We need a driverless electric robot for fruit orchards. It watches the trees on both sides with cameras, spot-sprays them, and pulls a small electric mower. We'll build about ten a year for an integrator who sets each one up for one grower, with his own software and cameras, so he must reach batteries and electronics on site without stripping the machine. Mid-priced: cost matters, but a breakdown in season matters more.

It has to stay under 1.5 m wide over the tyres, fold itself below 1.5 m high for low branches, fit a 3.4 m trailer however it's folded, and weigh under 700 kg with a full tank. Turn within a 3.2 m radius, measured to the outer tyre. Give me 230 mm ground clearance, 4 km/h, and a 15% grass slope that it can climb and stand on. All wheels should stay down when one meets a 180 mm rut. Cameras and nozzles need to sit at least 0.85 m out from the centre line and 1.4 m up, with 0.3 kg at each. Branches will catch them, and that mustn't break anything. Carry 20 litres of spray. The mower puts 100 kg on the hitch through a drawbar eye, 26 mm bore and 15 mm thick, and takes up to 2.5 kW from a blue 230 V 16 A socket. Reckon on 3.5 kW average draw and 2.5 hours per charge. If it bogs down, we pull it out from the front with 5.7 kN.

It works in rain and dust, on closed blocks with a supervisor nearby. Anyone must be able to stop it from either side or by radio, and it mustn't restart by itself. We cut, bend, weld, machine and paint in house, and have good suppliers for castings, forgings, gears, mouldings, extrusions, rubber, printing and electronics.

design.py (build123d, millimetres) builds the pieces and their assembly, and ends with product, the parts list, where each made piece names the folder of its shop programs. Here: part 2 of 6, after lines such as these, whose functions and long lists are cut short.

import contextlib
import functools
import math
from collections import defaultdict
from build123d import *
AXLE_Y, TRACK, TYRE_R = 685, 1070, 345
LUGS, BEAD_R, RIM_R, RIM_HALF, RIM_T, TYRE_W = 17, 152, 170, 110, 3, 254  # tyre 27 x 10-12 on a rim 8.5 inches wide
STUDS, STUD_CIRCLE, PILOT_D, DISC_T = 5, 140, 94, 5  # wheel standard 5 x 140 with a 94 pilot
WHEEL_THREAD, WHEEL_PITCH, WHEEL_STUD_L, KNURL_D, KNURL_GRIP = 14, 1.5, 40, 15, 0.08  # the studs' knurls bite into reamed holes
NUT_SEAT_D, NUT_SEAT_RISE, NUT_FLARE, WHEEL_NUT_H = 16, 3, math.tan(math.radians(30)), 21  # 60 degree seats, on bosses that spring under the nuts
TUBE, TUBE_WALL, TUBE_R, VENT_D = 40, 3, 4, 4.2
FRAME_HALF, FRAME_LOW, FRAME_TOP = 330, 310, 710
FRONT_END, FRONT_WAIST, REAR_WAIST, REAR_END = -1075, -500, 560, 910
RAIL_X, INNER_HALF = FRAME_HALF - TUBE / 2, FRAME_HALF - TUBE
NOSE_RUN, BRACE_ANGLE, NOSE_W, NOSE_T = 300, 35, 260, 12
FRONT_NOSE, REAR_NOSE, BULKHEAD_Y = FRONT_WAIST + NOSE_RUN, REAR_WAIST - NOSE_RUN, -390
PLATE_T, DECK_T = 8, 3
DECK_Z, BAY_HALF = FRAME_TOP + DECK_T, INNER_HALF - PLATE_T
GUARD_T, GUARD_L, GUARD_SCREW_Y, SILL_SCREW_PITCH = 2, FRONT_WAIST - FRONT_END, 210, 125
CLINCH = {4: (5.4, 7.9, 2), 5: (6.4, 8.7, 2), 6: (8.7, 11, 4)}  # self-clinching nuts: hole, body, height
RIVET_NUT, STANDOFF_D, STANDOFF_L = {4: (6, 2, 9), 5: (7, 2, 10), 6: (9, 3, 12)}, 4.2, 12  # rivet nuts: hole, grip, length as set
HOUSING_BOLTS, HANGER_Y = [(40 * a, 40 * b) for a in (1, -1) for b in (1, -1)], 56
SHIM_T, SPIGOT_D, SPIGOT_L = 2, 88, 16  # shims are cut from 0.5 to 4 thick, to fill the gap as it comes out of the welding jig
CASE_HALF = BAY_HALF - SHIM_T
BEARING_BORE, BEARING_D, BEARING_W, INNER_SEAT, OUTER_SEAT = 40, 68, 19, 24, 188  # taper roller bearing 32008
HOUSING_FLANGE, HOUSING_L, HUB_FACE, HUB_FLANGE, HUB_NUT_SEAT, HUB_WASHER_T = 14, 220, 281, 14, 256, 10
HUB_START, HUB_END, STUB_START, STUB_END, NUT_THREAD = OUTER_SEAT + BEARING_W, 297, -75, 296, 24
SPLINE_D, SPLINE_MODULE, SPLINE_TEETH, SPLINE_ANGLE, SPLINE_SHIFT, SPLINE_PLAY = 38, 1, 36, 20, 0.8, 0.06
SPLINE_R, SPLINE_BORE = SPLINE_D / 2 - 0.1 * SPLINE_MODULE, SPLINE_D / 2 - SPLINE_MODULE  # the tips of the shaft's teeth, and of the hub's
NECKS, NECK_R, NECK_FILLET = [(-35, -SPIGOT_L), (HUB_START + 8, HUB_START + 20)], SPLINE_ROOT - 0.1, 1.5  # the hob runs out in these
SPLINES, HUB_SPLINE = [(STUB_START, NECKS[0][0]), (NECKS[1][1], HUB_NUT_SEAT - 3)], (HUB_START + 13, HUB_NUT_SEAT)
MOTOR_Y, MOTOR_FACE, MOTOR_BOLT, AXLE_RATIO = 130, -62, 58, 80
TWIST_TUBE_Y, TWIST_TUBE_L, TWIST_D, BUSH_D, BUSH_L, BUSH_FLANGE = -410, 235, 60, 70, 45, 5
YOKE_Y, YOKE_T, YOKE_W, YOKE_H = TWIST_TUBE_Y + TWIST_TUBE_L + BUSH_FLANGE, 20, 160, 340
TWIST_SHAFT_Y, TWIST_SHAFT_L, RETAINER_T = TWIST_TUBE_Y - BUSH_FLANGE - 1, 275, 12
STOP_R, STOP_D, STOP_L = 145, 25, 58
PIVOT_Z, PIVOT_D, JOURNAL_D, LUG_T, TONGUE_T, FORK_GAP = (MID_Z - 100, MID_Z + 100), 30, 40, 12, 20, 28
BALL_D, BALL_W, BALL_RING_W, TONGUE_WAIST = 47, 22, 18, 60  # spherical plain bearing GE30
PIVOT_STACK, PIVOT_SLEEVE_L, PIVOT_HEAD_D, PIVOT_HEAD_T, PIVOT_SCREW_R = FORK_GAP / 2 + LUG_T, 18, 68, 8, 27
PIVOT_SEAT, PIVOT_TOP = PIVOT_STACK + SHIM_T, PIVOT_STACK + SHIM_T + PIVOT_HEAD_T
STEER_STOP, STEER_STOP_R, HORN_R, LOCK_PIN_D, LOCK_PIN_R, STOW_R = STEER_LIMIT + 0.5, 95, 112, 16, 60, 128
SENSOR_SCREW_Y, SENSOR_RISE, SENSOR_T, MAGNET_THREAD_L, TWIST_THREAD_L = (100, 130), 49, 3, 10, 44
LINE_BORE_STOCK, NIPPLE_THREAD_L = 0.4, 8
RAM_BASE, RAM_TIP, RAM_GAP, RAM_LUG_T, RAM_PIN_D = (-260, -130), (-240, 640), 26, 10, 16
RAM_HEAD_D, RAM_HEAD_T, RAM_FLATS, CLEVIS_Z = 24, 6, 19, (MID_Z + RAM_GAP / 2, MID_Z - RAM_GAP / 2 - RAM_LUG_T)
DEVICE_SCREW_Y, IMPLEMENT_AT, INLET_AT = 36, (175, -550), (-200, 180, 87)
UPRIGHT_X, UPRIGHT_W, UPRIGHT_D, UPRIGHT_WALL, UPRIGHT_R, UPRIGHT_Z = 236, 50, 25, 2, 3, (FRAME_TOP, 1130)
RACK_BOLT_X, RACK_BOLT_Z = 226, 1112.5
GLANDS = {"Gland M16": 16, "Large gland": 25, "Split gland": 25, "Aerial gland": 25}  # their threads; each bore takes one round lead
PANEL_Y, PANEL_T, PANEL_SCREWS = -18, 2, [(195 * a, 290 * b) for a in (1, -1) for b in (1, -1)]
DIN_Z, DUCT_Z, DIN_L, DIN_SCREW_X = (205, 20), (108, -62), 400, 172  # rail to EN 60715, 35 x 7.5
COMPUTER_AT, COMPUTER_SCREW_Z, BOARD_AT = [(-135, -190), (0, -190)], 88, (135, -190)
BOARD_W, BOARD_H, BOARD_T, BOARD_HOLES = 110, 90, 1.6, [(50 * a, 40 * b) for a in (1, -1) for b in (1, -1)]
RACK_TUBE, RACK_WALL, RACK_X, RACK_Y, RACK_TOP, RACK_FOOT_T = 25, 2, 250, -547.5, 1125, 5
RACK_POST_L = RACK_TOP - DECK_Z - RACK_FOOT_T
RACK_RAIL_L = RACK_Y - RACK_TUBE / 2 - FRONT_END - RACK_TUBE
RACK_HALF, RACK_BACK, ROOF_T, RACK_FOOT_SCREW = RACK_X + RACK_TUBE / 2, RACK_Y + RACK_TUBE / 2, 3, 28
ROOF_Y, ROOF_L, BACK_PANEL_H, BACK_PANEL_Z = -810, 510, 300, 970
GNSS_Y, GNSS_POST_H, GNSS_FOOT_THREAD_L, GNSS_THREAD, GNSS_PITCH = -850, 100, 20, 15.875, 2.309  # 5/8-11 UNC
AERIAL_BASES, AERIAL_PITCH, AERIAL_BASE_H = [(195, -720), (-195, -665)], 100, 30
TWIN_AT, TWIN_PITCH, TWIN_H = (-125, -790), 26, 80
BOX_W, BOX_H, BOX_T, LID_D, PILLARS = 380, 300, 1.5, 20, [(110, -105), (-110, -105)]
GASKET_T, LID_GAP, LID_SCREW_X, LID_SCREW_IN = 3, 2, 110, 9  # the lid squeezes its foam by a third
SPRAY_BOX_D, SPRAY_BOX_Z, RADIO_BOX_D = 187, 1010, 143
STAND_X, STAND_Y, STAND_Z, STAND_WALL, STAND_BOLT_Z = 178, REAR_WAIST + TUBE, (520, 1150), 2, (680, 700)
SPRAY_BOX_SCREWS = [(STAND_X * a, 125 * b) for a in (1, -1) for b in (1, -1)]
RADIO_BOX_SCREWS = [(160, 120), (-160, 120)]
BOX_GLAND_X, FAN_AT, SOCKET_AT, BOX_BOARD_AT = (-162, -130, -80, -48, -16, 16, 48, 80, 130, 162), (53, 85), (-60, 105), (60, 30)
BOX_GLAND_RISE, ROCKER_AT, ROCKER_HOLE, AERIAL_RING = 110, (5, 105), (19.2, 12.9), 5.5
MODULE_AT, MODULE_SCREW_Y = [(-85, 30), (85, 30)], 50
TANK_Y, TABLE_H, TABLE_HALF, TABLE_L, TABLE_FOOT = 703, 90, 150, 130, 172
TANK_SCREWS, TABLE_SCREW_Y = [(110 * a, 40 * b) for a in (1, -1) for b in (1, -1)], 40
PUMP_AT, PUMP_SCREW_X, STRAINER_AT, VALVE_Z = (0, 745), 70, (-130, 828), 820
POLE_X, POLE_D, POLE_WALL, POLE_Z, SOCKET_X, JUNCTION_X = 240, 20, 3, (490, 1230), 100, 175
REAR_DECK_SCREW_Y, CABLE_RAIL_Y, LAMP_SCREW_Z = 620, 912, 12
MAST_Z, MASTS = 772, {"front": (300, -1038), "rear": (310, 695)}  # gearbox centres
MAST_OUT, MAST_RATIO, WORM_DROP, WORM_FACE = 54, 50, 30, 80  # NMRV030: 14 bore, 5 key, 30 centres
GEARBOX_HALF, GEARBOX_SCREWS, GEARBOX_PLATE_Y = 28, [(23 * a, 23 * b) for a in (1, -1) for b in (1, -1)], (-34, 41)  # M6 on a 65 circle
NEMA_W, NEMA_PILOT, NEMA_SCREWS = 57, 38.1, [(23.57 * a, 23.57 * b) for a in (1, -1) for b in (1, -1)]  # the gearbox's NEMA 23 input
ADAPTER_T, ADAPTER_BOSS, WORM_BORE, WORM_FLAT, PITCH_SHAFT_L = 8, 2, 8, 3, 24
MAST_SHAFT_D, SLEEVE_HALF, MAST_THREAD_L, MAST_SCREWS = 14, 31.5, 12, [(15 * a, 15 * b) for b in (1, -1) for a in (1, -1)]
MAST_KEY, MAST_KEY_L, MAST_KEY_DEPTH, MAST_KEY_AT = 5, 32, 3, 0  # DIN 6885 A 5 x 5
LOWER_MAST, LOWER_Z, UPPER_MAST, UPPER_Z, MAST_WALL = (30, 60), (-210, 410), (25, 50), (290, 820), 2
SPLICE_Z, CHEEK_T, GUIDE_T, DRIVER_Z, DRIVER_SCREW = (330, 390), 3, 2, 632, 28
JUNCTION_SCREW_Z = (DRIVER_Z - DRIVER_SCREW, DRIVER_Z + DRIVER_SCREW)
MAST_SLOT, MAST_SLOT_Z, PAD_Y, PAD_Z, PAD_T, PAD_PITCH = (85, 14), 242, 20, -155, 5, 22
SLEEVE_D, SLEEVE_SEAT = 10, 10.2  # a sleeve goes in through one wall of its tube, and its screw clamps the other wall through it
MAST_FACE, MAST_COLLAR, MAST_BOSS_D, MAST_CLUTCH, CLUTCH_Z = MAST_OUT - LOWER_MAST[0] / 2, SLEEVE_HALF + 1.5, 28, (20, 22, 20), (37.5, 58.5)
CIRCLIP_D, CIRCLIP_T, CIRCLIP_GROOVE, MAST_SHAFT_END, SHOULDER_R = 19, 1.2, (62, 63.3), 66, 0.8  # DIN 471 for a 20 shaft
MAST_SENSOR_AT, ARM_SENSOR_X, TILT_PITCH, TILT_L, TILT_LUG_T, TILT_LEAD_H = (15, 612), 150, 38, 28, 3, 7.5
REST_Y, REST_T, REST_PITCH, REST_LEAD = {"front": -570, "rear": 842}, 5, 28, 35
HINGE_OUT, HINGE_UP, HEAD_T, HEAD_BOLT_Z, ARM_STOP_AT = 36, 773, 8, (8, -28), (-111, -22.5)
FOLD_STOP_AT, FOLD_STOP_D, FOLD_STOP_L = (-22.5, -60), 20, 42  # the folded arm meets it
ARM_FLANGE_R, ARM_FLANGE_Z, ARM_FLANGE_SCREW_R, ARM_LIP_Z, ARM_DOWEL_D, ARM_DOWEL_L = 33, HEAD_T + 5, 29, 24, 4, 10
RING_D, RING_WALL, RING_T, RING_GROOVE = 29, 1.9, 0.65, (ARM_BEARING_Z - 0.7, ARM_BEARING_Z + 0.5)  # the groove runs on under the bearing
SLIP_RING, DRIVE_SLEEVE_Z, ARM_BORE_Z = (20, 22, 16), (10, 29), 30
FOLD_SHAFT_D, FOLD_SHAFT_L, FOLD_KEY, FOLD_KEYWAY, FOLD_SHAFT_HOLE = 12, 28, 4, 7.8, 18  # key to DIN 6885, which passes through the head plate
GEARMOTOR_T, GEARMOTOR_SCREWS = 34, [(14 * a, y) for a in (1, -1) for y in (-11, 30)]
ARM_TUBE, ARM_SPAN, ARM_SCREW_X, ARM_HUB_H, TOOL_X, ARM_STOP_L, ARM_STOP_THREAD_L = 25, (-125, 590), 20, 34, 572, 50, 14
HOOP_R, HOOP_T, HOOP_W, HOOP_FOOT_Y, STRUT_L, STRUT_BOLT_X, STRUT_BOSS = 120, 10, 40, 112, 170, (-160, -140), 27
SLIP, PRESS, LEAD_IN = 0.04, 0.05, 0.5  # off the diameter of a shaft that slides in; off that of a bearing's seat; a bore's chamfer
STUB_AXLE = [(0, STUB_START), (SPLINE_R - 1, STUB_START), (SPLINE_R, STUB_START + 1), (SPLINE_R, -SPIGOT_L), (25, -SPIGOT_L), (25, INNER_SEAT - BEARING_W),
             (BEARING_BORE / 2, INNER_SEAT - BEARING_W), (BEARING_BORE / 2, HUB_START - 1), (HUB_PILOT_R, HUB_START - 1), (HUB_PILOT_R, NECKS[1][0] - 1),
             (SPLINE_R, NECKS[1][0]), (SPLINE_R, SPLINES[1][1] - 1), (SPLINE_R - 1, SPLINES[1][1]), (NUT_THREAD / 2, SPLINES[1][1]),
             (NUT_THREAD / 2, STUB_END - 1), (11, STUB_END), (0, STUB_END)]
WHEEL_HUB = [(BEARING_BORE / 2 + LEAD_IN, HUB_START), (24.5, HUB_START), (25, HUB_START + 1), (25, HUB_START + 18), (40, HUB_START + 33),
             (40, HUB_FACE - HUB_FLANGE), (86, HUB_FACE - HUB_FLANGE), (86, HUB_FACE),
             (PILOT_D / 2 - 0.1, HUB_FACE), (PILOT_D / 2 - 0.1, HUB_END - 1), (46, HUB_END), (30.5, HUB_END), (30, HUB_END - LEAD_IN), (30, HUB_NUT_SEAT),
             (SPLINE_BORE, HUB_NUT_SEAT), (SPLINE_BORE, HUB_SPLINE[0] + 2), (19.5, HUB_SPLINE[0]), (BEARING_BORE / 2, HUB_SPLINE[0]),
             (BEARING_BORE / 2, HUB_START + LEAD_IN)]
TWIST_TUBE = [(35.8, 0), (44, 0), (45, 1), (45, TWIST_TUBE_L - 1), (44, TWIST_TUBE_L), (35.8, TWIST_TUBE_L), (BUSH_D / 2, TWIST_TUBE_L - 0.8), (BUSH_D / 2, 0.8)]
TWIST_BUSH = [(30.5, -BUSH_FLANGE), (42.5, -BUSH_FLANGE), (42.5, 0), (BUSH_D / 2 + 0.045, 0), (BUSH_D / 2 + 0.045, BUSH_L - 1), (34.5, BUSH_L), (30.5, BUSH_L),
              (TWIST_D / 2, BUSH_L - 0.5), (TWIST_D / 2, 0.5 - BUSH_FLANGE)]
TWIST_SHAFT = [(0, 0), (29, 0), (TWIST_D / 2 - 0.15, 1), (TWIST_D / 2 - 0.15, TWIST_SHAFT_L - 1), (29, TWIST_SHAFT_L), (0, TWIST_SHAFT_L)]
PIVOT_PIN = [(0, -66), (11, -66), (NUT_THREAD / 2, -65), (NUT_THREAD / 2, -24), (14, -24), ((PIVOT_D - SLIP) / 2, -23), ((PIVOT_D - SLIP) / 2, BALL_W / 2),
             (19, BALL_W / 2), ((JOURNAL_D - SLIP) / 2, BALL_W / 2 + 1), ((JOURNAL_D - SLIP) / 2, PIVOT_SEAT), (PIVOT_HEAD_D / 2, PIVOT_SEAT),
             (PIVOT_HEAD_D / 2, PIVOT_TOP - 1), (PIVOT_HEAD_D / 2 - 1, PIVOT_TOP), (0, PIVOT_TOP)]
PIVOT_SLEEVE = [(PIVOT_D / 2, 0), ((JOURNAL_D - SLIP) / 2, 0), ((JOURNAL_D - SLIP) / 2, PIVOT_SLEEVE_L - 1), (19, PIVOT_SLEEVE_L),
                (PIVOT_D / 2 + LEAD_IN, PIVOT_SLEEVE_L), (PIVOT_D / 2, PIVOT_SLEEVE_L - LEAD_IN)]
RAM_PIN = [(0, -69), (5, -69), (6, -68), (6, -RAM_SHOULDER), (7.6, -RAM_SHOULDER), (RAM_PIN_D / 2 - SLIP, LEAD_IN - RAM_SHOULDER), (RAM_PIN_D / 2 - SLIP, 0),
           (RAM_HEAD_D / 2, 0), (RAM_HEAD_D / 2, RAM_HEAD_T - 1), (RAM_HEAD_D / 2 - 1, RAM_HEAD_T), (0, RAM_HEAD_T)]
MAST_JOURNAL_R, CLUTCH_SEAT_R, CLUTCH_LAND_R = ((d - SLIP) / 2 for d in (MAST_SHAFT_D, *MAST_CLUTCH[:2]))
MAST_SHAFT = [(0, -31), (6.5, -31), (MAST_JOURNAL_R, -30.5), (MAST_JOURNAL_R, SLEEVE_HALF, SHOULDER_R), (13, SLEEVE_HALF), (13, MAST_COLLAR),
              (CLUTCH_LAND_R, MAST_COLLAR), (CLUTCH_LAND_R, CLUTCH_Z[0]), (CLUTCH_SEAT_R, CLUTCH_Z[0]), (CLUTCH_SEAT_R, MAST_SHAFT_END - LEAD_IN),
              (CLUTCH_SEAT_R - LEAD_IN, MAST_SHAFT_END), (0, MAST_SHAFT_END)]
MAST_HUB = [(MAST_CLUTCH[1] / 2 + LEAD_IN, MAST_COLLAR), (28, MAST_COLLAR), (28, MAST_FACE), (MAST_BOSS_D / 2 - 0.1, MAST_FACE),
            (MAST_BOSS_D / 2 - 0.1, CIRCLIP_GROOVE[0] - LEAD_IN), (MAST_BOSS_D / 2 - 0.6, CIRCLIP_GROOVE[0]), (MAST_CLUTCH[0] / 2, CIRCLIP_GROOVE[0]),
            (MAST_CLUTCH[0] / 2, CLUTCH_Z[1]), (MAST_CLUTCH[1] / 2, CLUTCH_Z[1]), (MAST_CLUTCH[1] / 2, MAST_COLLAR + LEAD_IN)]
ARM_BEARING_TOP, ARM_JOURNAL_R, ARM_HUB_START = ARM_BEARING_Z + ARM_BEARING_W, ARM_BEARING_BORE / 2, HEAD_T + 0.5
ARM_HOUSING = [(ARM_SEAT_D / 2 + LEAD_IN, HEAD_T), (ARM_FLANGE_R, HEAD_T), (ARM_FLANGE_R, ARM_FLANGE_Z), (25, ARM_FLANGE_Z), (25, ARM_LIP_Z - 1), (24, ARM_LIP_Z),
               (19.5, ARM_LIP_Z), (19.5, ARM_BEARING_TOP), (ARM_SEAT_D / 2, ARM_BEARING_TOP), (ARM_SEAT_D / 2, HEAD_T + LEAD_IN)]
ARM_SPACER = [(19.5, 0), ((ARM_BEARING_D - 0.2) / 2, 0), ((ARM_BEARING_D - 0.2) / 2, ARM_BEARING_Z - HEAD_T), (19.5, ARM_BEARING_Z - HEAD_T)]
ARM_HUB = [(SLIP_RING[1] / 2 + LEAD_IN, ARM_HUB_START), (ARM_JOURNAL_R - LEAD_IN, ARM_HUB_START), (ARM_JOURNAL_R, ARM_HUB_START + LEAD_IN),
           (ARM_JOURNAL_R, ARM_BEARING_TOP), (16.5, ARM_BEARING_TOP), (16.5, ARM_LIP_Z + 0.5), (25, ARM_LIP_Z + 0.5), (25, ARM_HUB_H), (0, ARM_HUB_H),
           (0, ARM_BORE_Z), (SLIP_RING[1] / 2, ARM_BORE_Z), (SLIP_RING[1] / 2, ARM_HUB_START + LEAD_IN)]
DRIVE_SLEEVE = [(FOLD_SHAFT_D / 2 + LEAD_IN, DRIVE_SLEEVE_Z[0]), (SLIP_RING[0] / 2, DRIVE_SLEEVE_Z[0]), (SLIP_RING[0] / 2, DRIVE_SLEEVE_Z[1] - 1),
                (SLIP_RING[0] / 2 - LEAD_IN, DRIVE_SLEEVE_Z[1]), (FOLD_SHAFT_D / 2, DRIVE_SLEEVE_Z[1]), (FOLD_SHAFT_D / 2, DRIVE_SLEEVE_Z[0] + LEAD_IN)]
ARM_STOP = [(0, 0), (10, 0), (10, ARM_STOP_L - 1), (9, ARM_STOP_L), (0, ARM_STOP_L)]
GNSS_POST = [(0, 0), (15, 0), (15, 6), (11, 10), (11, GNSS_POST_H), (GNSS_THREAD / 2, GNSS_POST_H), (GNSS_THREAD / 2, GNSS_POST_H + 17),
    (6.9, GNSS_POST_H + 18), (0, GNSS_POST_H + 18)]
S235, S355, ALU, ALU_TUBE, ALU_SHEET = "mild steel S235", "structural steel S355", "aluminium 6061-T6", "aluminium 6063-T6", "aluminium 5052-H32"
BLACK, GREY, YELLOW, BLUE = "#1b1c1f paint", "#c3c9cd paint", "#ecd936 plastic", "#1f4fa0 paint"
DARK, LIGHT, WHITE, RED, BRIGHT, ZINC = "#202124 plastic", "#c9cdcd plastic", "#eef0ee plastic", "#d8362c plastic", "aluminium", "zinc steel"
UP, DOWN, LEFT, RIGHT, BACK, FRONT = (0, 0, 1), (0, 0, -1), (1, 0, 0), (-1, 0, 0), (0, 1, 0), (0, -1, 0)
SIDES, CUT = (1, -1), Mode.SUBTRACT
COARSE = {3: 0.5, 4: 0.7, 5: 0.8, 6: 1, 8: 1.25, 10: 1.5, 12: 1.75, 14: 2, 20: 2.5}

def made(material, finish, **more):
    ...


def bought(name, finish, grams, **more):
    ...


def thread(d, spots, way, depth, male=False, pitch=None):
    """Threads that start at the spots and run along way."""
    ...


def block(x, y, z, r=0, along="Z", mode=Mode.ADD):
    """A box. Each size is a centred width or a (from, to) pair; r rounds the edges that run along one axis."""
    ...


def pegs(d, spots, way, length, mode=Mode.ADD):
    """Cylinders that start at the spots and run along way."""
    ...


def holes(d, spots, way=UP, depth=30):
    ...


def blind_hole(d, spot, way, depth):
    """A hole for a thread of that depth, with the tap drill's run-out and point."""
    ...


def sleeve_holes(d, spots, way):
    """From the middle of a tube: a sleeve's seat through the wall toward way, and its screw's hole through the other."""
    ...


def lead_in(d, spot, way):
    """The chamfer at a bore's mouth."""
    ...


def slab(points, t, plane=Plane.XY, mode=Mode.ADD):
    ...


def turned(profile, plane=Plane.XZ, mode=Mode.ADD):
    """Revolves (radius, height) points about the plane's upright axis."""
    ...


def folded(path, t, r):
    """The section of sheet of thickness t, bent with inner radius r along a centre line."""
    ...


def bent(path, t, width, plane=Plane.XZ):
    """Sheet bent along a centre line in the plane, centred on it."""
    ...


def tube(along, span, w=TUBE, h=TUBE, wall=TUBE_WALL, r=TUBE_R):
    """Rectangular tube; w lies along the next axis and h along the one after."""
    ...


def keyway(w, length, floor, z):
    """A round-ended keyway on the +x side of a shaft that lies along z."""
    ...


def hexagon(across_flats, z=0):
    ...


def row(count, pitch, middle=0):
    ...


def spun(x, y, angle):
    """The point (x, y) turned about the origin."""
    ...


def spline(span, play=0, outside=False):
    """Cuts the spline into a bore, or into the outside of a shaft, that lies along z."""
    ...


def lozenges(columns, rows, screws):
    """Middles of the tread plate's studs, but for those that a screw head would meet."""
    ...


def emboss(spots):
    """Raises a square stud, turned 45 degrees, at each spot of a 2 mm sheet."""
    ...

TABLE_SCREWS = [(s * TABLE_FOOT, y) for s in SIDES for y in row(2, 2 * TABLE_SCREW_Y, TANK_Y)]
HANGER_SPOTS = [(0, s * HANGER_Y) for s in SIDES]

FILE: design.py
@made("alloy steel 42CrMo4", "blackened steel")
def make_stub_axle():  # both splines JIS D 2001 38 x 36 x 1
    with BuildPart() as axle:
        turned(STUB_AXLE)
        for (a, b), span in zip(NECKS, SPLINES):
            turned([(NECK_R, a, NECK_FILLET), (NECK_R, b, NECK_FILLET), (SPLINE_R + 1, b), (SPLINE_R + 1, a)], mode=CUT)
            spline((span[0] - NECK_FILLET * (span[0] == b), span[1] + NECK_FILLET * (span[1] == a)), SPLINE_PLAY, outside=True)
    return axle.part


STUD_SPOTS = [spun(STUD_CIRCLE / 2, 0, 360 * k / STUDS) for k in range(STUDS)]


@made("steel C45", BLACK)
def make_wheel_hub():
    with BuildPart() as hub:
        turned(WHEEL_HUB)
        spline(HUB_SPLINE)
        holes(KNURL_D, [(x, y, HUB_FACE) for x, y in STUD_SPOTS], DOWN)
    return hub.part


# Centre joint

@made(S355, BLACK)
def make_twist_tube():
    with BuildPart() as housing:
        turned(TWIST_TUBE)
        holes(6, [(45, 0, TWIST_TUBE_L / 2)], RIGHT, 15)
    return housing.part


@made("phosphor bronze", "bronze")
def make_twist_bush():
    with BuildPart() as bush:
        turned(TWIST_BUSH)
    return bush.part


@made(S355, "steel")
def make_twist_shaft():
    with BuildPart() as shaft:
        turned(TWIST_SHAFT)
        blind_hole(20, (0, 0, 0), UP, TWIST_THREAD_L)
    return shaft.part


@made(S355, ZINC)
def make_retainer():
    with BuildPart() as disc:
        pegs(85, [(0, 0)], UP, RETAINER_T)
        holes(21, [(0, 0)])
    return disc.part


@made(S355, BLACK)
def make_yoke_plate():
    with BuildPart() as plate:
        block(YOKE_W, (30 - YOKE_H / 2, YOKE_H / 2 + 8), (0, YOKE_T), r=8)
        holes(TWIST_D, [(0, 0)])
        holes(STOP_D + 0.3, [(0, STOP_R)])
    return plate.part


@made(S355, BLACK)
def make_twist_stop():
    with BuildPart() as pin:
        pegs(STOP_D, [(0, 0)], UP, STOP_L)
    return pin.part


PIVOT_SCREWS = [spun(0, PIVOT_SCREW_R, 120 * k) for k in range(3)]


@made(S355, BLACK)
def make_yoke_lug():
    root = YOKE_Y + YOKE_T
    with BuildPart() as lug:
        slab([(-66, root), (66, root), (38, 42, 38), (-38, 42, 38)], LUG_T)
        holes(JOURNAL_D, [(0, 0)])
        lead_in(JOURNAL_D, (0, 0, LUG_T), DOWN)
        holes(6, PIVOT_SCREWS)
        holes(STOP_D + 0.3, [(0, -STEER_STOP_R)])
        holes(LOCK_PIN_D + 0.5, [(0, -LOCK_PIN_R), (0, -STOW_R)])
    return lug.part


@made(S355, BLACK)
def make_steering_stop():
    with BuildPart() as pin:
        pegs(STOP_D, [(0, 0, -PIVOT_STACK - 2)], UP, 2 * PIVOT_STACK + 4)
    return pin.part


@made(S355, BLACK)
def make_yoke_arm():
    (x, y), root, edge = RAM_BASE, YOKE_Y + YOKE_T, YOKE_W / 2
    with BuildPart() as arm:
        slab([(x - 28, y + 28, 26), (x - 28, y - 24, 24), (-edge, YOKE_Y + 2), (-edge, root), (edge - 6, root), (edge - 6, root + 30, 10), (-48, y + 48, 20),
              (-95, y + 48, 20),
              (-125, y + 28, 20)], RAM_LUG_T)
        block(TWIST_D + 12, (root - 10, root + 14), (0, RAM_LUG_T), r=6, mode=CUT)  # straddles the twist shaft's end
        holes(RAM_PIN_D, [RAM_BASE])
    return arm.part


@made(S355, BLACK)
def make_ram_lug():
    wall = -BAY_HALF - RAM_TIP[0]
    with BuildPart() as lug:
        slab([(wall, -26), (24, -26, 24), (24, 14, 24), (wall + 8, 90), (wall, 90)], RAM_LUG_T)
        holes(RAM_PIN_D, [(0, 0)])
    return lug.part


NIPPLE_AT = (TONGUE_WAIST, 0, TONGUE_T / 2)


@made(S355, BLACK)
def make_tongue():  # its horns meet the steering stop half a degree beyond full lock
    root, horn = REAR_NOSE - NOSE_T, STEER_STOP + math.degrees(math.asin(STOP_D / 2 / STEER_STOP_R))
    half = [(*spun(0, -HORN_R, 35), 6), (*spun(0, -HORN_R, 68), 6), (TONGUE_WAIST, -20, 6), (TONGUE_WAIST, 30, 20)]
    with BuildPart() as tongue:
        slab(half + [(100, root), (-100, root)] + [(-x, y, r) for x, y, r in half[::-1]], TONGUE_T)
        with BuildSketch():
            Polygon((0, 0), spun(0, -2 * HORN_R, -horn), spun(0, -2 * HORN_R, horn), align=None)
            Circle(STEER_STOP_R - STOP_D / 2 - 3, mode=CUT)
        extrude(amount=TONGUE_T, mode=CUT)
        holes(BALL_D - 3, [(0, 0)])
        holes(BALL_D - PRESS, [(0, 0, (TONGUE_T - BALL_RING_W) / 2)])
        lead_in(BALL_D - PRESS, (0, 0, TONGUE_T), DOWN)
        holes(LOCK_PIN_D + 0.5, [(0, -LOCK_PIN_R)])
        holes(6, [(24 * s, y) for s in SIDES for y in SENSOR_SCREW_Y])
        holes(6, [NIPPLE_AT], RIGHT, NIPPLE_THREAD_L)
        holes(6 - COARSE[6], [NIPPLE_AT], RIGHT, TONGUE_WAIST)  # to the grease groove of the bearing's ring
    return tongue.part


@made(S355, BLACK)
def make_tongue_web():
    root, half = REAR_NOSE - NOSE_T, (PIVOT_Z[1] - PIVOT_Z[0] - TONGUE_T) / 2
    with BuildPart() as web:
        block((75 - root, 0), 2 * half, (0, PLATE_T))
        holes(80, [(-90, 0)])
    return web.part


@made("alloy steel 42CrMo4", ZINC)
def make_pivot_pin():
    with BuildPart() as pin:
        turned(PIVOT_PIN)
        blind_hole(6, (0, 0, PIVOT_TOP), DOWN, MAGNET_THREAD_L)
        holes(6.6, lifted(PIVOT_SCREWS, PIVOT_SEAT))
    return pin.part


@made("alloy steel 42CrMo4", ZINC)
def make_pivot_sleeve():
    with BuildPart() as sleeve:
        turned(PIVOT_SLEEVE)
    return sleeve.part


@made(S235, ZINC)
def make_pivot_shim():
    with BuildPart() as shim:
        pegs(PIVOT_HEAD_D, [(0, 0)], UP, SHIM_T)
        holes(JOURNAL_D + 0.5, [(0, 0)])
        holes(6.6, PIVOT_SCREWS)
    return shim.part


@made("alloy steel 42CrMo4", ZINC)
def make_ram_pin():
    with BuildPart() as pin:
        turned(RAM_PIN)
        for s in SIDES:
            block((s * RAM_FLATS / 2, s * RAM_HEAD_D), RAM_HEAD_D, (0, RAM_HEAD_T), mode=CUT)
    return pin.part


@made(S235, BLACK)
def make_pin_keeper():
    with BuildPart() as keeper:
        block((-RAM_FLATS / 2 - 10, -RAM_FLATS / 2 - 0.4), RAM_HEAD_D, (0, RAM_HEAD_T), r=1)
    return keeper.part


@made(S235, ZINC)
def make_sensor_bracket():
    with BuildPart() as bracket:
        bent([(y, z + SENSOR_T / 2) for y, z in ((SENSOR_SCREW_Y[1] + 12, 0), (70, 0), (70, SENSOR_RISE), (-22, SENSOR_RISE))], SENSOR_T, 70, Plane.YZ)
        holes(6.6, [(24 * s, y) for s, y in zip(SIDES, SENSOR_SCREW_Y)], UP, 3)
        holes(4.5, [(12 * s, 0, SENSOR_RISE) for s in SIDES])
    return bracket.part


# Cabinet and rack

def panel_holes():
    rails = [(s * DIN_SCREW_X, z) for s in SIDES for z in DIN_Z + DUCT_Z]
    computers = [(x, z + s * COMPUTER_SCREW_Z) for x, z in COMPUTER_AT for s in SIDES]
    return rails + computers, [(BOARD_AT[0] + x, BOARD_AT[1] + y) for x, y in BOARD_HOLES]


@made("galvanised steel DX51D", ZINC)
def make_mounting_panel():
    with BuildPart() as panel:
        block(420, 610, (0, PANEL_T), r=8)
        holes(6.6, PANEL_SCREWS)
        for d, spots in zip((CLINCH[4][0], STANDOFF_D), panel_holes()):
            holes(d, spots)
    return panel.part


@made("FR4", "#1d6b3a plastic")
def make_output_board():
    with BuildPart() as board:
        block(BOARD_W, BOARD_H, (0, BOARD_T))
        holes(3.2, BOARD_HOLES)
    return board.part


@made("PETG", YELLOW)
def make_lidar_bracket():
    with BuildPart() as bracket:
        slab([(0, -37), (-74, -37), (-74, -32), (-11, -32, 1.5), (-11, 32, 1.5), (-102, 32), (-102, 37), (0, 37)], 90, Plane.YZ.offset(-45))
        holes(3.4, [(18 * s, -40, -37) for s in SIDES], UP, 5)
        holes(2.8, [(32 * s, 0, 0) for s in SIDES], FRONT, 11)
        holes(12, [(0, 0, -18)], FRONT, 11)
        slab([(0, -18), (4, -22.4), (8.5, -18), (4, -13.6)], 11, Plane.XZ, CUT)  # a pointed roof, which prints without support
    return bracket.part


def rack_tube(along, length, *hole_sets):
    with BuildPart() as member:
        tube(along, length, RACK_TUBE, RACK_TUBE, RACK_WALL, RACK_WALL)
        for hole_set in hole_sets:
            holes(*hole_set, RACK_TUBE)
    return member.part


@made(ALU_TUBE, BRIGHT)
def make_rack_post():
    return rack_tube("Z", RACK_POST_L, (7, [(-RACK_TUBE / 2, 0, z) for z in row(7, 50)], LEFT))


@made(ALU_TUBE, BRIGHT)
def make_rack_rail():
    return rack_tube("Y", RACK_RAIL_L, (7, [(-RACK_TUBE / 2, y, 0) for y in row(9, 50)], LEFT))


@made(ALU_TUBE, BRIGHT)
def make_rack_front_bar():
    spots = [(s * RACK_BOLT_X, 0, 0) for s in SIDES]
    return rack_tube("X", 2 * RACK_HALF, (5.5, spots, FRONT), (SLEEVE_SEAT, spots, BACK))


@made(ALU_TUBE, BRIGHT)
def make_rack_rear_bar():
    return rack_tube("X", 2 * RACK_X - RACK_TUBE, (7, [(0, 0, -RACK_TUBE / 2)], UP))


@made(ALU_SHEET, BRIGHT)
def make_rack_foot():
    with BuildPart() as foot:
        block(40, 2 * RACK_FOOT_SCREW + 20, (0, RACK_FOOT_T), r=5)
        holes(5.5, [(0, s * RACK_FOOT_SCREW) for s in SIDES])
    return foot.part


AERIALS = [(x, y + v) for x, y in AERIAL_BASES for v in row(2, AERIAL_PITCH)]
TWIN_AERIALS = [(TWIN_AT[0], y) for y in row(2, TWIN_PITCH, TWIN_AT[1])]


@made(ALU_SHEET, BRIGHT)
def make_rack_roof():
    with BuildPart() as roof:
        block(2 * RACK_X, ROOF_L, (0, ROOF_T), r=5)
        with Locations((0, -ROOF_Y)):
            holes(6.6, AERIALS + TWIN_AERIALS)
            holes(9, [(0, GNSS_Y)])
    return roof.part


BACK_PANEL_HOLES = RADIO_BOX_SCREWS + PILLARS
MODULE_SCREWS = [(x, y + s * MODULE_SCREW_Y) for x, y in MODULE_AT for s in SIDES]
BACK_PANEL_STUDS = lozenges(7, 4, BACK_PANEL_HOLES + MODULE_SCREWS)


@made(ALU_SHEET, BRIGHT)
def make_rack_back():
    with BuildPart() as sheet:
        block(2 * RACK_X + 10, BACK_PANEL_H, (0, GUARD_T))
        holes(5.5, BACK_PANEL_HOLES)
        holes(4.5, MODULE_SCREWS)
        emboss(BACK_PANEL_STUDS)
    return sheet.part


@made(ALU, BRIGHT, threads=thread(GNSS_THREAD, [(0, 0, GNSS_POST_H + 18)], DOWN, 14, True, GNSS_PITCH))
def make_antenna_post():
    with BuildPart() as post:
        turned(GNSS_POST)
        blind_hole(8, (0, 0, 0), UP, GNSS_FOOT_THREAD_L)
    return post.part


@made("PETG", YELLOW)
def make_aerial_base():
    with BuildPart() as base:
        block(64, 150, (0, AERIAL_BASE_H), r=14)
        chamfer(base.edges().group_by(Axis.Z)[-1], 7)
        holes(6.6, [(0, y) for y in row(2, AERIAL_PITCH)])
    return base.part


@made("PETG", YELLOW)
def make_twin_holder():
    spots = [(0, y) for y in row(2, TWIN_PITCH)]
    with BuildPart() as holder:
        block(50, (-100, 30), (0, 24), r=10)
        pegs(20, spots, UP, TWIN_H)
        holes(6.6, spots, UP, TWIN_H)
    return holder.part


# Control boxes and sprayer stand

def tray(w, h, depth):
    """A pan folded from one blank. Its corners close to 0.3, and are filled with seam sealer after painting."""
    t, zone = BOX_T, 2 * BOX_T
    bent([((t - w) / 2, depth), ((t - w) / 2, t / 2), ((w - t) / 2, t / 2), ((w - t) / 2, depth)], t, h - 2 * zone - 2 * t)
    bent([((t - h) / 2, depth), ((t - h) / 2, t / 2), ((h - t) / 2, t / 2), ((h - t) / 2, depth)], t, w - 2 * zone - 2 * t, Plane.YZ)
    for s in SIDES:
        block((s * w / 2, s * (w / 2 - t)), h - 2 * t - 0.6, (zone + t, depth))
        block(w - 2 * t - 0.6, (s * h / 2, s * (h / 2 - t)), (zone + t, depth))


def lid_nuts(depth):
    return [(s * LID_SCREW_X, BOX_H / 2 - BOX_T, depth - LID_SCREW_IN) for s in SIDES]


def gland_holes(glands, way, depth):
    for kind, spot in glands:
        holes(GLANDS[kind] + 0.3, [spot], way, depth)


BOX_GLANDS = [("Large gland" if k == 5 else "Gland M16", (x, -BOX_H / 2, BOX_GLAND_RISE)) for k, x in enumerate(BOX_GLAND_X)]
RADIO_GLANDS = [(kind, (x, -BOX_H / 2, 70)) for kind, x in zip(("Split gland", "Aerial gland", "Gland M16"), row(3, 75))]

@made(ALU_SHEET, GREY)
def make_spray_box():
    with BuildPart() as box:
        tray(BOX_W, BOX_H, SPRAY_BOX_D)
        holes(5.5, SPRAY_BOX_SCREWS + PILLARS, UP, BOX_T)
        holes(STANDOFF_D, [(BOX_BOARD_AT[0] + x, BOX_BOARD_AT[1] + y) for x, y in BOARD_HOLES], UP, BOX_T)
        holes(CLINCH[4][0], lid_nuts(SPRAY_BOX_D), BACK, BOX_T)
        holes(7, [(x, -BOX_H / 2, z) for x in row(9, 14, -90) for z in (30, 45, 60)], BACK, BOX_T)  # the fan's air leaves here
        holes(4.5, MODULE_SCREWS[:2], UP, BOX_T)
        gland_holes(BOX_GLANDS, BACK, BOX_T)
        holes(62, [(BOX_W / 2, *FAN_AT)], RIGHT, BOX_T)
        holes(3.4, [(BOX_W / 2, FAN_AT[0] + 32 * a, FAN_AT[1] + 32 * b) for a in SIDES for b in SIDES], RIGHT, BOX_T)
        for s in SIDES:
            holes(22.5, [(s * BOX_W / 2, *SOCKET_AT)], (-s, 0, 0), BOX_T)
        block((-BOX_W / 2, BOX_T - BOX_W / 2), *[(c - w / 2, c + w / 2) for c, w in zip(ROCKER_AT, ROCKER_HOLE)], mode=CUT)
    return box.part


@made(ALU_SHEET, GREY)
def make_radio_box():
    with BuildPart() as box:
        tray(BOX_W, BOX_H, RADIO_BOX_D)
        holes(5.5, BACK_PANEL_HOLES, UP, BOX_T)
        holes(4.5, MODULE_SCREWS, UP, BOX_T)
        gland_holes(RADIO_GLANDS, BACK, BOX_T)
        holes(CLINCH[4][0], lid_nuts(RADIO_BOX_D), BACK, BOX_T)
    return box.part


@made(ALU_SHEET, GREY)
def make_box_lid():
    with BuildPart() as lid:
        tray(BOX_W + 4 * BOX_T, BOX_H + 4 * BOX_T, LID_D)
        holes(5.5, [(x, y + BOX_T) for x, y in PILLARS], UP, BOX_T)
        holes(4.5, [(s * LID_SCREW_X, BOX_H / 2, BOX_T + LID_GAP + LID_SCREW_IN) for s in SIDES], BACK)
    return lid.part


@made(S235, ZINC)
def make_box_stand():
    with BuildPart() as stand:
        tube("Z", (0, STAND_Z[1] - STAND_Z[0]), RACK_TUBE, RACK_TUBE, STAND_WALL, UPRIGHT_R)
        with Locations((0, 0, -STAND_Z[0])):
            sleeve_holes(6.6, [(0, 0, z) for z in STAND_BOLT_Z], BACK)
            holes(RIVET_NUT[5][0], [(0, -RACK_TUBE / 2, SPRAY_BOX_Z + y) for x, y in SPRAY_BOX_SCREWS[:2]], BACK, 5)
            holes(RIVET_NUT[4][0], [(-RACK_TUBE / 2, 0, z) for z in row(2, 2 * DEVICE_SCREW_Y, VALVE_Z)], LEFT)
            holes(7, [(-RACK_TUBE / 2, 0, z) for z in row(5, 50, SPRAY_BOX_Z) + row(3, 50, 590)], LEFT)
    return stand.part


@made(S235, BLACK)
def make_tank_table():
    t, top = DECK_T, TABLE_H - DECK_T / 2
    with BuildPart() as table:
        half = [(TABLE_FOOT + 14, t / 2 - top), (TABLE_HALF, t / 2 - top), (TABLE_HALF, 0)]
        bent([(x, z - t / 2) for x, z in half + [(-x, z) for x, z in half[::-1]]], t, TABLE_L)
        holes(6.6, TANK_SCREWS, DOWN, t)
        holes(30, [(0, -35)], DOWN, t)
        holes(6.6, [(x, y - TANK_Y, -TABLE_H) for x, y in TABLE_SCREWS], UP, t)
    return table.part


@made(S235, ZINC)
def make_lamp_pole():
    with BuildPart() as pole:
        pegs(POLE_D, [(0, 0)], UP, POLE_Z[1] - POLE_Z[0])
        holes(POLE_D - 2 * POLE_WALL, [(0, 0)], UP, POLE_Z[1] - POLE_Z[0])
        holes(6.6, [(0, 0, POLE_Z[1] - POLE_Z[0] - LAMP_SCREW_Z)], FRONT)
    return pole.part


@made(ALU_SHEET, BRIGHT)
def make_cable_rail():
    with BuildPart() as rail:
        bent([(-22, 30), (-22, GUIDE_T / 2), (22, GUIDE_T / 2), (22, 30)], GUIDE_T, 190)
        holes(6.6, [(0, y - CABLE_RAIL_Y) for y in row(2, REST_PITCH, REST_Y["rear"])], UP, GUIDE_T)
        holes(9, [(-25, y, 19) for y in row(5, 35)], LEFT, 50)
    return rail.part


# Masts and arms

@made(S355, BLACK)
def make_gearbox_plate():
    (front, back), seat, step = GEARBOX_PLATE_Y, FRAME_TOP - MAST_Z, FRONT_END + TUBE - MASTS["front"][1]
    with BuildPart() as plate:
        slab([(front, seat), (step, seat), (step, seat - TUBE), (back, seat - TUBE, 4), (back, seat + 15, 15), (-front, -front, 8), (front, -front, 8)],
            PLATE_T)
        holes(6.6, GEARBOX_SCREWS)
        holes(30, [(0, 0)])
    return plate.part


@made(ALU, BRIGHT)
def make_motor_adapter():
    with BuildPart() as plate:
        block(NEMA_W, (-NEMA_W / 2, 38), (0, ADAPTER_T), r=5)
        pegs(NEMA_PILOT - SLIP, [(0, 0, ADAPTER_T)], UP, ADAPTER_BOSS)
        holes(12, [(0, 0)])
        holes(4.5, NEMA_SCREWS)
        holes(4, [(x, y) for x, y in GEARMOTOR_SCREWS], UP, ADAPTER_T + ADAPTER_BOSS)
    return plate.part


@made("stainless steel 303", "stainless steel")
def make_mast_hub():  # it runs on the shaft at both ends of its bore, so that the tolerance ring between them carries only torque
    with BuildPart() as hub:
        turned(MAST_HUB)
        holes(6, lifted(MAST_SCREWS, MAST_COLLAR))
    return hub.part


@made(ALU_SHEET, BLACK)
def make_rest_plate():
    near, far = sorted(x + MAST_OUT - RAIL_X for x, y in MASTS.values())
    with BuildPart() as plate:
        slab([(-18, -26, 5), (20, -26, 5), (far + 14, REST_LEAD - 8, 12), (far + 14, REST_LEAD + 14, 12), (-18, REST_LEAD + 14, 5)], REST_T, Plane.XY.offset(-REST_T / 2))
        with BuildSketch():
            with Locations(((near + far) / 2, REST_LEAD)):
                SlotCenterToCenter(far - near, 6.6)
            with Locations(*[(0, y) for y in row(2, REST_PITCH)]):
                Circle(3.3)
        extrude(amount=REST_T, both=True, mode=CUT)
    return plate.part


@made("PETG", DARK)
def make_tail_pad():
    with BuildPart() as pad:
        block(20, 40, (0, PAD_T), r=2)
        holes(4, [(0, y) for y in row(2, PAD_PITCH)])
    return pad.part


@made("alloy steel 42CrMo4", ZINC)
def make_mast_shaft():
    with BuildPart() as shaft:
        turned(MAST_SHAFT)
        keyway(MAST_KEY, MAST_KEY_L, MAST_SHAFT_D / 2 - MAST_KEY_DEPTH, MAST_KEY_AT)
        blind_hole(5, (0, 0, MAST_SHAFT[0][1]), UP, MAST_THREAD_L)
        turned([(CIRCLIP_D / 2, z) for z in CIRCLIP_GROOVE] + [(CLUTCH_LAND_R, z) for z in CIRCLIP_GROOVE[::-1]], mode=CUT)
    return shaft.part


@made(ALU_TUBE, BRIGHT)
def make_lower_mast():  # its +x face looks outboard on either side
    with BuildPart() as mast:
        tube("Z", LOWER_Z, *LOWER_MAST, MAST_WALL, MAST_WALL)
        sleeve_holes(6.6, [(0, y, z) for y, z in MAST_SCREWS], LEFT)
        holes(MAST_BOSS_D, [(0, 0, 0)], RIGHT)
        holes(6.6, [(-LOWER_MAST[0] / 2, 0, z) for z in SPLICE_Z], LEFT)
        holes(2.8, [(0, s * PAD_Y, z) for s in SIDES for z in row(2, PAD_PITCH, PAD_Z)], LEFT)
        with BuildSketch(Plane((0, 0, MAST_SLOT_Z), x_dir=UP, z_dir=LEFT)):
            SlotOverall(*MAST_SLOT)
        extrude(amount=LOWER_MAST[0], both=True, mode=CUT)
    return mast.part


@made(ALU_TUBE, BRIGHT)
def make_upper_mast():
    with BuildPart() as mast:
        tube("Z", UPPER_Z, *UPPER_MAST, MAST_WALL, MAST_WALL)
        sleeve_holes(6.6, [(0, 0, z) for z in SPLICE_Z], LEFT)
        sleeve_holes(5.5, [(0, 0, z) for z in JUNCTION_SCREW_Z], LEFT)
        sleeve_holes(5.5, [(0, 0, HINGE_UP + z) for z in HEAD_BOLT_Z], BACK)
        holes(2.8, [(-UPPER_MAST[0] / 2, MAST_SENSOR_AT[0], z) for z in row(2, TILT_PITCH, MAST_SENSOR_AT[1])], LEFT)
    return mast.part


@made(ALU_SHEET, BRIGHT)
def make_splice_cheek():
    with BuildPart() as cheek:
        slab([(-28, -16, 4), (28, -16, 4), (28, 150, 24), (-28, 150, 24)], CHEEK_T)
        holes(6.6, [(0, z - SPLICE_Z[0]) for z in SPLICE_Z])
        holes(9, [(0, 128)])
    return cheek.part


@made(ALU_SHEET, BRIGHT)
def make_cable_guide():
    with BuildPart() as guide:
        bent([(-27, 28), (-27, GUIDE_T / 2), (27, GUIDE_T / 2), (27, 28)], GUIDE_T, 170)
        holes(6.6, [(0, z - SPLICE_Z[0] - 70) for z in SPLICE_Z], UP, GUIDE_T)
    return guide.part


ARM_FLANGE_SCREWS, ARM_DOWELS = [spun(ARM_FLANGE_SCREW_R, 0, 45 + 90 * k) for k in range(4)], [(s * ARM_FLANGE_SCREW_R, 0) for s in SIDES]


@made(ALU, BRIGHT)
def make_head_plate():
    with BuildPart() as plate:
        slab([(33, 33, 28), (-52, 33, 14), (-52, -11, 4), (-123, -11, 6), (-123, -35, 6), (-49, -38, 4), (-36, -71, 8), (-13, -71, 8), (-13, -38, 4),
            (33, -38, 14)], HEAD_T, Plane.XY.offset(-HEAD_T / 2))
        with Locations((0, 0, -HEAD_T / 2)):
            holes(FOLD_SHAFT_HOLE, [(0, 0)])
            holes(4, [(x, -y) for x, y in GEARMOTOR_SCREWS] + ARM_FLANGE_SCREWS)
            holes(ARM_DOWEL_D, ARM_DOWELS)
            holes(5, [(-HINGE_OUT, z) for z in HEAD_BOLT_Z] + [FOLD_STOP_AT])
            holes(5.5, [ARM_STOP_AT])
    return plate.part


@made(ALU, BRIGHT)
def make_arm_housing():
    with BuildPart() as housing:
        turned(ARM_HOUSING)
        holes(4.5, ARM_FLANGE_SCREWS, UP, ARM_FLANGE_Z)
        holes(ARM_DOWEL_D + 0.1, ARM_DOWELS, UP, ARM_FLANGE_Z)
    return housing.part


@made(ALU, BRIGHT)
def make_arm_spacer():
    with BuildPart() as spacer:
        turned(ARM_SPACER)
    return spacer.part


@made("stainless steel 303", "stainless steel")
def make_drive_sleeve():
    with BuildPart() as sleeve:
        turned(DRIVE_SLEEVE)
        block((0, FOLD_KEYWAY), FOLD_KEY, DRIVE_SLEEVE_Z, mode=CUT)
    return sleeve.part


@made("aluminium 7075-T6", BRIGHT)
def make_arm_hub():
    with BuildPart() as hub:
        turned(ARM_HUB)
        turned([(RING_D / 2, z) for z in RING_GROOVE] + [(ARM_JOURNAL_R, z) for z in RING_GROOVE[::-1]], mode=CUT)
        holes(5, [(s * ARM_SCREW_X, 0, ARM_HUB_H) for s in SIDES], DOWN, ARM_HUB_H - ARM_LIP_Z - 0.5)
    return hub.part


@made(ALU, BRIGHT)
def make_arm_stop():
    with BuildPart() as stop:
        turned(ARM_STOP)
        blind_hole(5, (0, 0, 0), UP, ARM_STOP_THREAD_L)
    return stop.part


@made(ALU, BRIGHT)
def make_fold_stop():
    return ring(5.5, FOLD_STOP_D, FOLD_STOP_L)


STRUT_X = TOOL_X - HOOP_W / 2


def arm(bolts):
    with BuildPart() as bar:
        tube("X", ARM_SPAN, ARM_TUBE, ARM_TUBE, MAST_WALL, MAST_WALL)
        sleeve_holes(5.5, [(s * ARM_SCREW_X, 0, 0) for s in SIDES], FRONT)
        sleeve_holes(6.6, [(TOOL_X, 0, 0)], UP)
        holes(2.8, [(x, 0, 0) for x in row(2, TILT_PITCH, ARM_SENSOR_X)], BACK)
        holes(5, [(ARM_SPAN[0] + 12, 0, 0)], FRONT)
        for x in bolts:
            holes(5.5, [(x, -ARM_TUBE / 2, 0)], BACK)
    return bar.part


@made(ALU_TUBE, BRIGHT)
def make_camera_arm():
    return arm([STRUT_X + x for x in STRUT_BOLT_X])


@made(ALU_TUBE, BRIGHT)
def make_spray_arm():
    return arm([])


@made("PETG", YELLOW)
def make_hoop():
    with BuildPart() as hoop:
        with BuildSketch():
            Circle(HOOP_R)
            Circle(HOOP_R - HOOP_T, mode=CUT)
            split(bisect_by=Plane.ZX)
            with Locations(*[(s * HOOP_FOOT_Y, 18) for s in SIDES]):
                RectangleRounded(22, 61, 4)
        extrude(amount=HOOP_W)
        holes(4.5, [(s * HOOP_FOOT_Y, 0) for s in SIDES], UP, HOOP_W)
    return hoop.part


@made("PETG", YELLOW)
def make_hoop_strut():
    half, y = ARM_TUBE / 2, HOOP_FOOT_Y
    with BuildPart() as strut:
        slab([(-STRUT_L, half), (-108, half), (-12, y - 11, 6), (0, y - 11), (0, y + 11), (-14, y + 11, 8), (-24, y - 6, 8), (-114, STRUT_BOSS, 8),
            (-STRUT_L, STRUT_BOSS)], ARM_TUBE, Plane.XY.offset(-half))
        with BuildSketch(Plane.YZ.offset(-STRUT_L)):
            Circle(STRUT_BOSS + 1)
            with Locations(((half + STRUT_BOSS) / 2, 0)):
                Rectangle(STRUT_BOSS - half, 46, mode=Mode.INTERSECT)
        extrude(amount=42)
        holes(5.5, [(x, half, 0) for x in STRUT_BOLT_X], BACK)
        holes(5, [(0, y, 0)], RIGHT, 13)
    return strut.part


# Bought: wheels and traction

WHEEL = "wheel 27 x 10-12 (690 x 254), bar tread on a 5 x 140 steel rim 8.5 wide with 60 degree nut seats"
LUG_ROWS = [(-13, 0, 307, 345, 20), (26, 9, 305, 344, 19), (66, 16.5, 299, 339, 18), (97, 21, 285, 330, 17),
    (120, 23, 252, 316, 16)]  # across, angle, root, crown, half width


@bought(WHEEL, "#37363a rubber", 16500, material="rubber NR")
def make_tyre():
    bead = RIM_HALF - RIM_T / 2
    outer = [(RIM_R + 3, bead), (188, 117), (225, 125), (265, 118), (292, 99), (309, 57), (316, 0)]
    inner = [(BEAD_R, 90), (185, 103), (225, 113), (262, 105), (284, 87), (298, 50), (304, 0)]
    lugs = []
    for s in SIDES:
        sections = []
        for across, angle, root, crown, half in LUG_ROWS:
            top = math.sqrt(crown**2 - half**2)
            spots = ((top, half), (root, half + 10), (root, -half - 10), (top, -half), (crown, 0))
            *corners, middle = (spun(r, w, -angle + (s < 0) * 180 / LUGS) for r, w in spots)
            with BuildLine(Plane.XY.offset(s * across)) as section:
                Polyline(*corners)
                ThreePointArc(corners[-1], middle, corners[0])
            sections.append(section.wire())
        lugs.append(Solid.make_loft(sections))
    with BuildPart() as tyre:
        with BuildSketch(Plane.XZ):
            with BuildLine():
                for half in (outer, inner):
                    Spline(*half, *[(r, -z) for r, z in half[-2::-1]])
                for s in SIDES:
                    Polyline(*[(r, s * z) for r, z in (inner[0], (BEAD_R, bead - 5), (BEAD_R + 5, bead), outer[0])])
            make_face()
            with Locations(*[(238, s * (TYRE_W / 2 - 4)) for s in SIDES]):
                Circle(4)
        revolve(axis=Axis.Z)
        add([Rot(0, 0, 360 * k / LUGS) * lug for lug in lugs for k in range(LUGS)])
    return tyre.part


DISC_Z, VALVE_ANGLE, VALVE_AT = INNER_HALF + HUB_FACE - TRACK / 2, 160, 63


@bought(WHEEL, "#e9dc55 paint", 7500, material="steel")
def make_rim():
    seat, low, high = BEAD_R - RIM_T / 2, NUT_SEAT_RISE, NUT_SEAT_RISE + DISC_T
    with BuildPart() as rim:
        turned(folded([(RIM_R, RIM_HALF), (seat, RIM_HALF), (seat, 85), (140, 74), (140, 52), (129, 42), (129, -45), (seat, -70), (seat, -RIM_HALF),
            (RIM_R, -RIM_HALF)], RIM_T, 4))
        for s in SIDES:
            lip = s * (RIM_HALF + 2)
            turned([(RIM_R - 4, lip - 3, 1.5), (RIM_R + 2, lip - 3, 2.5), (RIM_R + 2, lip + 3, 2.5), (RIM_R - 4, lip + 3, 2.5)])
        pegs(258, [(0, 0, DISC_Z)], UP, DISC_T)
        holes(PILOT_D, [(0, 0, DISC_Z)])
        holes(11.4, [(*spun(130, 0, VALVE_ANGLE), VALVE_AT)], (*spun(1, 0, VALVE_ANGLE), 0), 15)
        holes(38, lifted(STUD_SPOTS, DISC_Z))
        for x, y in STUD_SPOTS:
            turned([(19, 0), (14, low), (NUT_SEAT_D / 2, low), (NUT_SEAT_D / 2 + DISC_T * NUT_FLARE, high), (15.5, high), (20.5, DISC_T), (20.5, 0)],
                Plane((x, y, DISC_Z), x_dir=LEFT, z_dir=FRONT))
    return rim.part


@bought(WHEEL, "black rubber", 10)
def make_tyre_valve():
    with BuildPart() as valve:
        turned([(0, -6), (8, -6), (8, -3), (5.7, -3), (5.7, 0), (7, 0.2), (7, 4), (4, 12), (4, 30), (5, 30), (5, 40), (0, 40)])
    return valve.part


@bought("wheel stud M14 x 1.5 x 40, class 10.9, with press-in knurl", ZINC, 62,
        threads=thread(WHEEL_THREAD, [(0, 0, -WHEEL_STUD_L)], UP, WHEEL_STUD_L - HUB_FLANGE, True, WHEEL_PITCH))
def make_wheel_stud():
    r, knurl = WHEEL_THREAD / 2, (KNURL_D + KNURL_GRIP) / 2
    with BuildPart() as stud:
        turned([(0, -WHEEL_STUD_L), (r - 1, -WHEEL_STUD_L), (r, 1 - WHEEL_STUD_L), (r, 1 - HUB_FLANGE), (knurl, 2 - HUB_FLANGE), (knurl, 0), (11, 0), (11, 4),
            (10, 5), (0, 5)])
    return stud.part


@bought("wheel nut M14 x 1.5 with 60 degree cone and collar, class 10", ZINC, 42, threads=thread(WHEEL_THREAD, [(0, 0, 0)], UP, WHEEL_NUT_H, pitch=WHEEL_PITCH))
def make_wheel_nut():  # tightened to 140 N m
    cone, collar = DISC_T + 2, DISC_T + 4
    with BuildPart() as nut:
        turned([(0, 0), (NUT_SEAT_D / 2, 0), (NUT_SEAT_D / 2 + cone * NUT_FLARE, cone), (13.5, cone), (13.5, collar), (0, collar)])
        extrude(hexagon(ACROSS_FLATS[WHEEL_THREAD], collar), WHEEL_NUT_H - collar)
        holes(WHEEL_THREAD, [(0, 0)])
    return nut.part


TAPER_BEARING = "taper roller bearing 32008"


@bought(TAPER_BEARING, "steel", 100)
def make_bearing_cup():
    with BuildPart() as cup:
        turned([(28, 0), (BEARING_D / 2, 0), (BEARING_D / 2, 14.5), (31.5, 14.5)])
    return cup.part


@bought(TAPER_BEARING, "steel", 170)
def make_bearing_cone():
    with BuildPart() as cone:
        turned([(BEARING_BORE / 2, 0), (27.97, 0), (31.47, 14.5), (26, BEARING_W), (BEARING_BORE / 2, BEARING_W)])
    return cone.part


@bought("double-lip shaft seal 50 x 68 x 8", "black rubber", 22, material="rubber NBR")
def make_hub_seal():
    with BuildPart() as seal:
        turned([(24.8, 8), (BEARING_D / 2, 8), (BEARING_D / 2, 0), (32, 0), (32, 5.5), (27, 5.5), (27, 1), (24.8, 1)])
    return seal.part


@bought("rubber dust cap for a 60 bore", "black rubber", 22, material="rubber EPDM")
def make_hub_cap():
    with BuildPart() as cap:
        turned([(0, 0), (28, 0), (28, -8), (29.5, -8), (30.3, -6), (30.3, 0), (45, 0), (44, 2), (0, 3)])
    return cap.part


def key(w, h, length):
    with BuildPart() as bar:
        with BuildSketch(Plane((0, 0, 0), x_dir=UP, z_dir=LEFT)):
            SlotOverall(length, w)
        extrude(amount=h)
    return bar.part


@bought("thick washer DIN 7349 25 x 50 x 10", ZINC, 115)
def make_hub_washer():
    return ring(25, 50, HUB_WASHER_T)


@bought("parallel key DIN 6885 A 5 x 5 x 32", "steel", 8)
def make_mast_key():
    return key(MAST_KEY, MAST_KEY, MAST_KEY_L)


TRANSAXLE = "transaxle reducer 80:1 with differential and outputs splined to JIS D 2001 38 x 36 x 1, oil bath"
MOTOR_BOLTS = [(MOTOR_FACE, MOTOR_Y + MOTOR_BOLT * a, MOTOR_BOLT * b) for a in SIDES for b in SIDES]


def gear_case(r, half, mode=Mode.ADD):
    with BuildSketch(Plane.YZ.offset(-half)) as shape:
        with Locations((MOTOR_Y / 2, 0)):
            SlotCenterToCenter(MOTOR_Y, 2 * r)
    extrude(shape.sketch, 2 * half, mode=mode)


def flange_holes(s):
    """Size, spots and depth of the threads in one of the transaxle's flanges."""
    return (10, [(s * CASE_HALF, y, z) for y, z in HOUSING_BOLTS], 20), (8, [(s * CASE_HALF, y, z) for z, y in HANGER_SPOTS], 20)


@bought(TRANSAXLE, "#2c2e31 paint", 14000,
        threads=[t for s in SIDES for d, spots, depth in flange_holes(s) for t in thread(d, spots, (-s, 0, 0), depth)] + thread(8, MOTOR_BOLTS, LEFT, 16))
def make_transaxle_case():
    with BuildPart() as case:
        gear_case(74, 46)
        fillet(case.edges().filter_by(lambda e: abs(e.center().X) > 45), 14)
        gear_case(80, 7)
        for s in SIDES:
            turned([(0, 40), (56, 40), (34, 110), (34, CASE_HALF - 20), (68, CASE_HALF - 20), (68, CASE_HALF), (0, CASE_HALF)],
                Plane((0, 0, 0), x_dir=BACK, z_dir=(0, 0, -s)))
            for d, spots, depth in flange_holes(s):
                holes(d, spots, (-s, 0, 0), depth)
            holes(46.1, [(s * 199.7, 0, 0)], (s, 0, 0), CASE_HALF)
            holes(SPIGOT_D, [(s * (INNER_HALF - SPIGOT_L - 1), 0, 0)], (s, 0, 0))
            lead_in(SPIGOT_D, (s * CASE_HALF, 0, 0), (-s, 0, 0))
        block((MOTOR_FACE, MOTOR_FACE + 18), (MOTOR_Y - 68, MOTOR_Y + 68), 136, r=10, along="X")
        holes(8, MOTOR_BOLTS, LEFT, 16)
        gear_case(69.5, 12.3, CUT)
        holes(32.1, [(-CASE_HALF, 0, 0)], LEFT, 2 * CASE_HALF)
        holes(36.1, [(MOTOR_FACE, MOTOR_Y, 0)], LEFT, 92.3)
    return case.part


@bought(TRANSAXLE, "steel", 3000)
def make_transaxle_output():
    start, end = INNER_HALF + STUB_START - 2, INNER_HALF - SPIGOT_L - 4
    with BuildPart() as shaft:
        turned([(0, 0.2), (68, 0.2), (68, 12), (16, 12), (16, 200), (23, 200), (23, end), (19.5, end), (SPLINE_BORE, end - 2), (SPLINE_BORE, start), (0, start)])
        spline((start, end))
    return shaft.part


@bought(TRANSAXLE, "steel", 2000)
def make_transaxle_input():
    with BuildPart() as shaft:
        turned([(0, -30), (18, -30), (18, -12), (61.8, -12), (61.8, 12), (18, 12), (18, 60), (11, 60), (11, 20), (0, 20)])
        block((0, 13.8), 6, (20, 60), mode=CUT)
    return shaft.part


TRACTION_MOTOR = "brushless motor 48 V 1.5 kW 3000 rpm with 24 V spring-applied brake and encoder"


@bought(TRACTION_MOTOR, BLACK, 7000)
def make_motor_stator():
    with BuildPart() as stator:
        block(136, 136, (0, 12), r=10)
        pegs(124, [(0, 0, 12)], UP, 133)
        with PolarLocations(64, 12, 0):
            with Locations((0, 0, 78.5)):
                Box(8, 4, 133)
        block((50, 84), 50, (60, 120), r=5, along="X")
        holes(9, [(MOTOR_BOLT * a, MOTOR_BOLT * b) for a in SIDES for b in SIDES], UP, 12)
        holes(22.1, [(0, 0)], UP, 145)
        holes(77, [(0, 0, 19.7)], UP, 105.6)
    return stator.part


@bought(TRACTION_MOTOR, "steel", 3200)
def make_motor_rotor():
    with BuildPart() as rotor:
        turned([(0, -40), (11, -40), (11, 20), (38, 20), (38, 125), (11, 125), (11, 156), (42, 156), (42, 163), (4, 163), (4, 190), (0, 190)])
        block((0, 13.5), 6, (-38, -6))
    return rotor.part


@bought(TRACTION_MOTOR, "blackened steel", 1600)
def make_motor_brake():
    with BuildPart() as brake:
        turned([(11.1, 145), (50, 145), (50, 179), (4.1, 179), (4.1, 163.2), (43, 163.2), (43, 155.8), (11.1, 155.8)])
        block(8, (-72, -46), (166, 172))  # hand release
    return brake.part
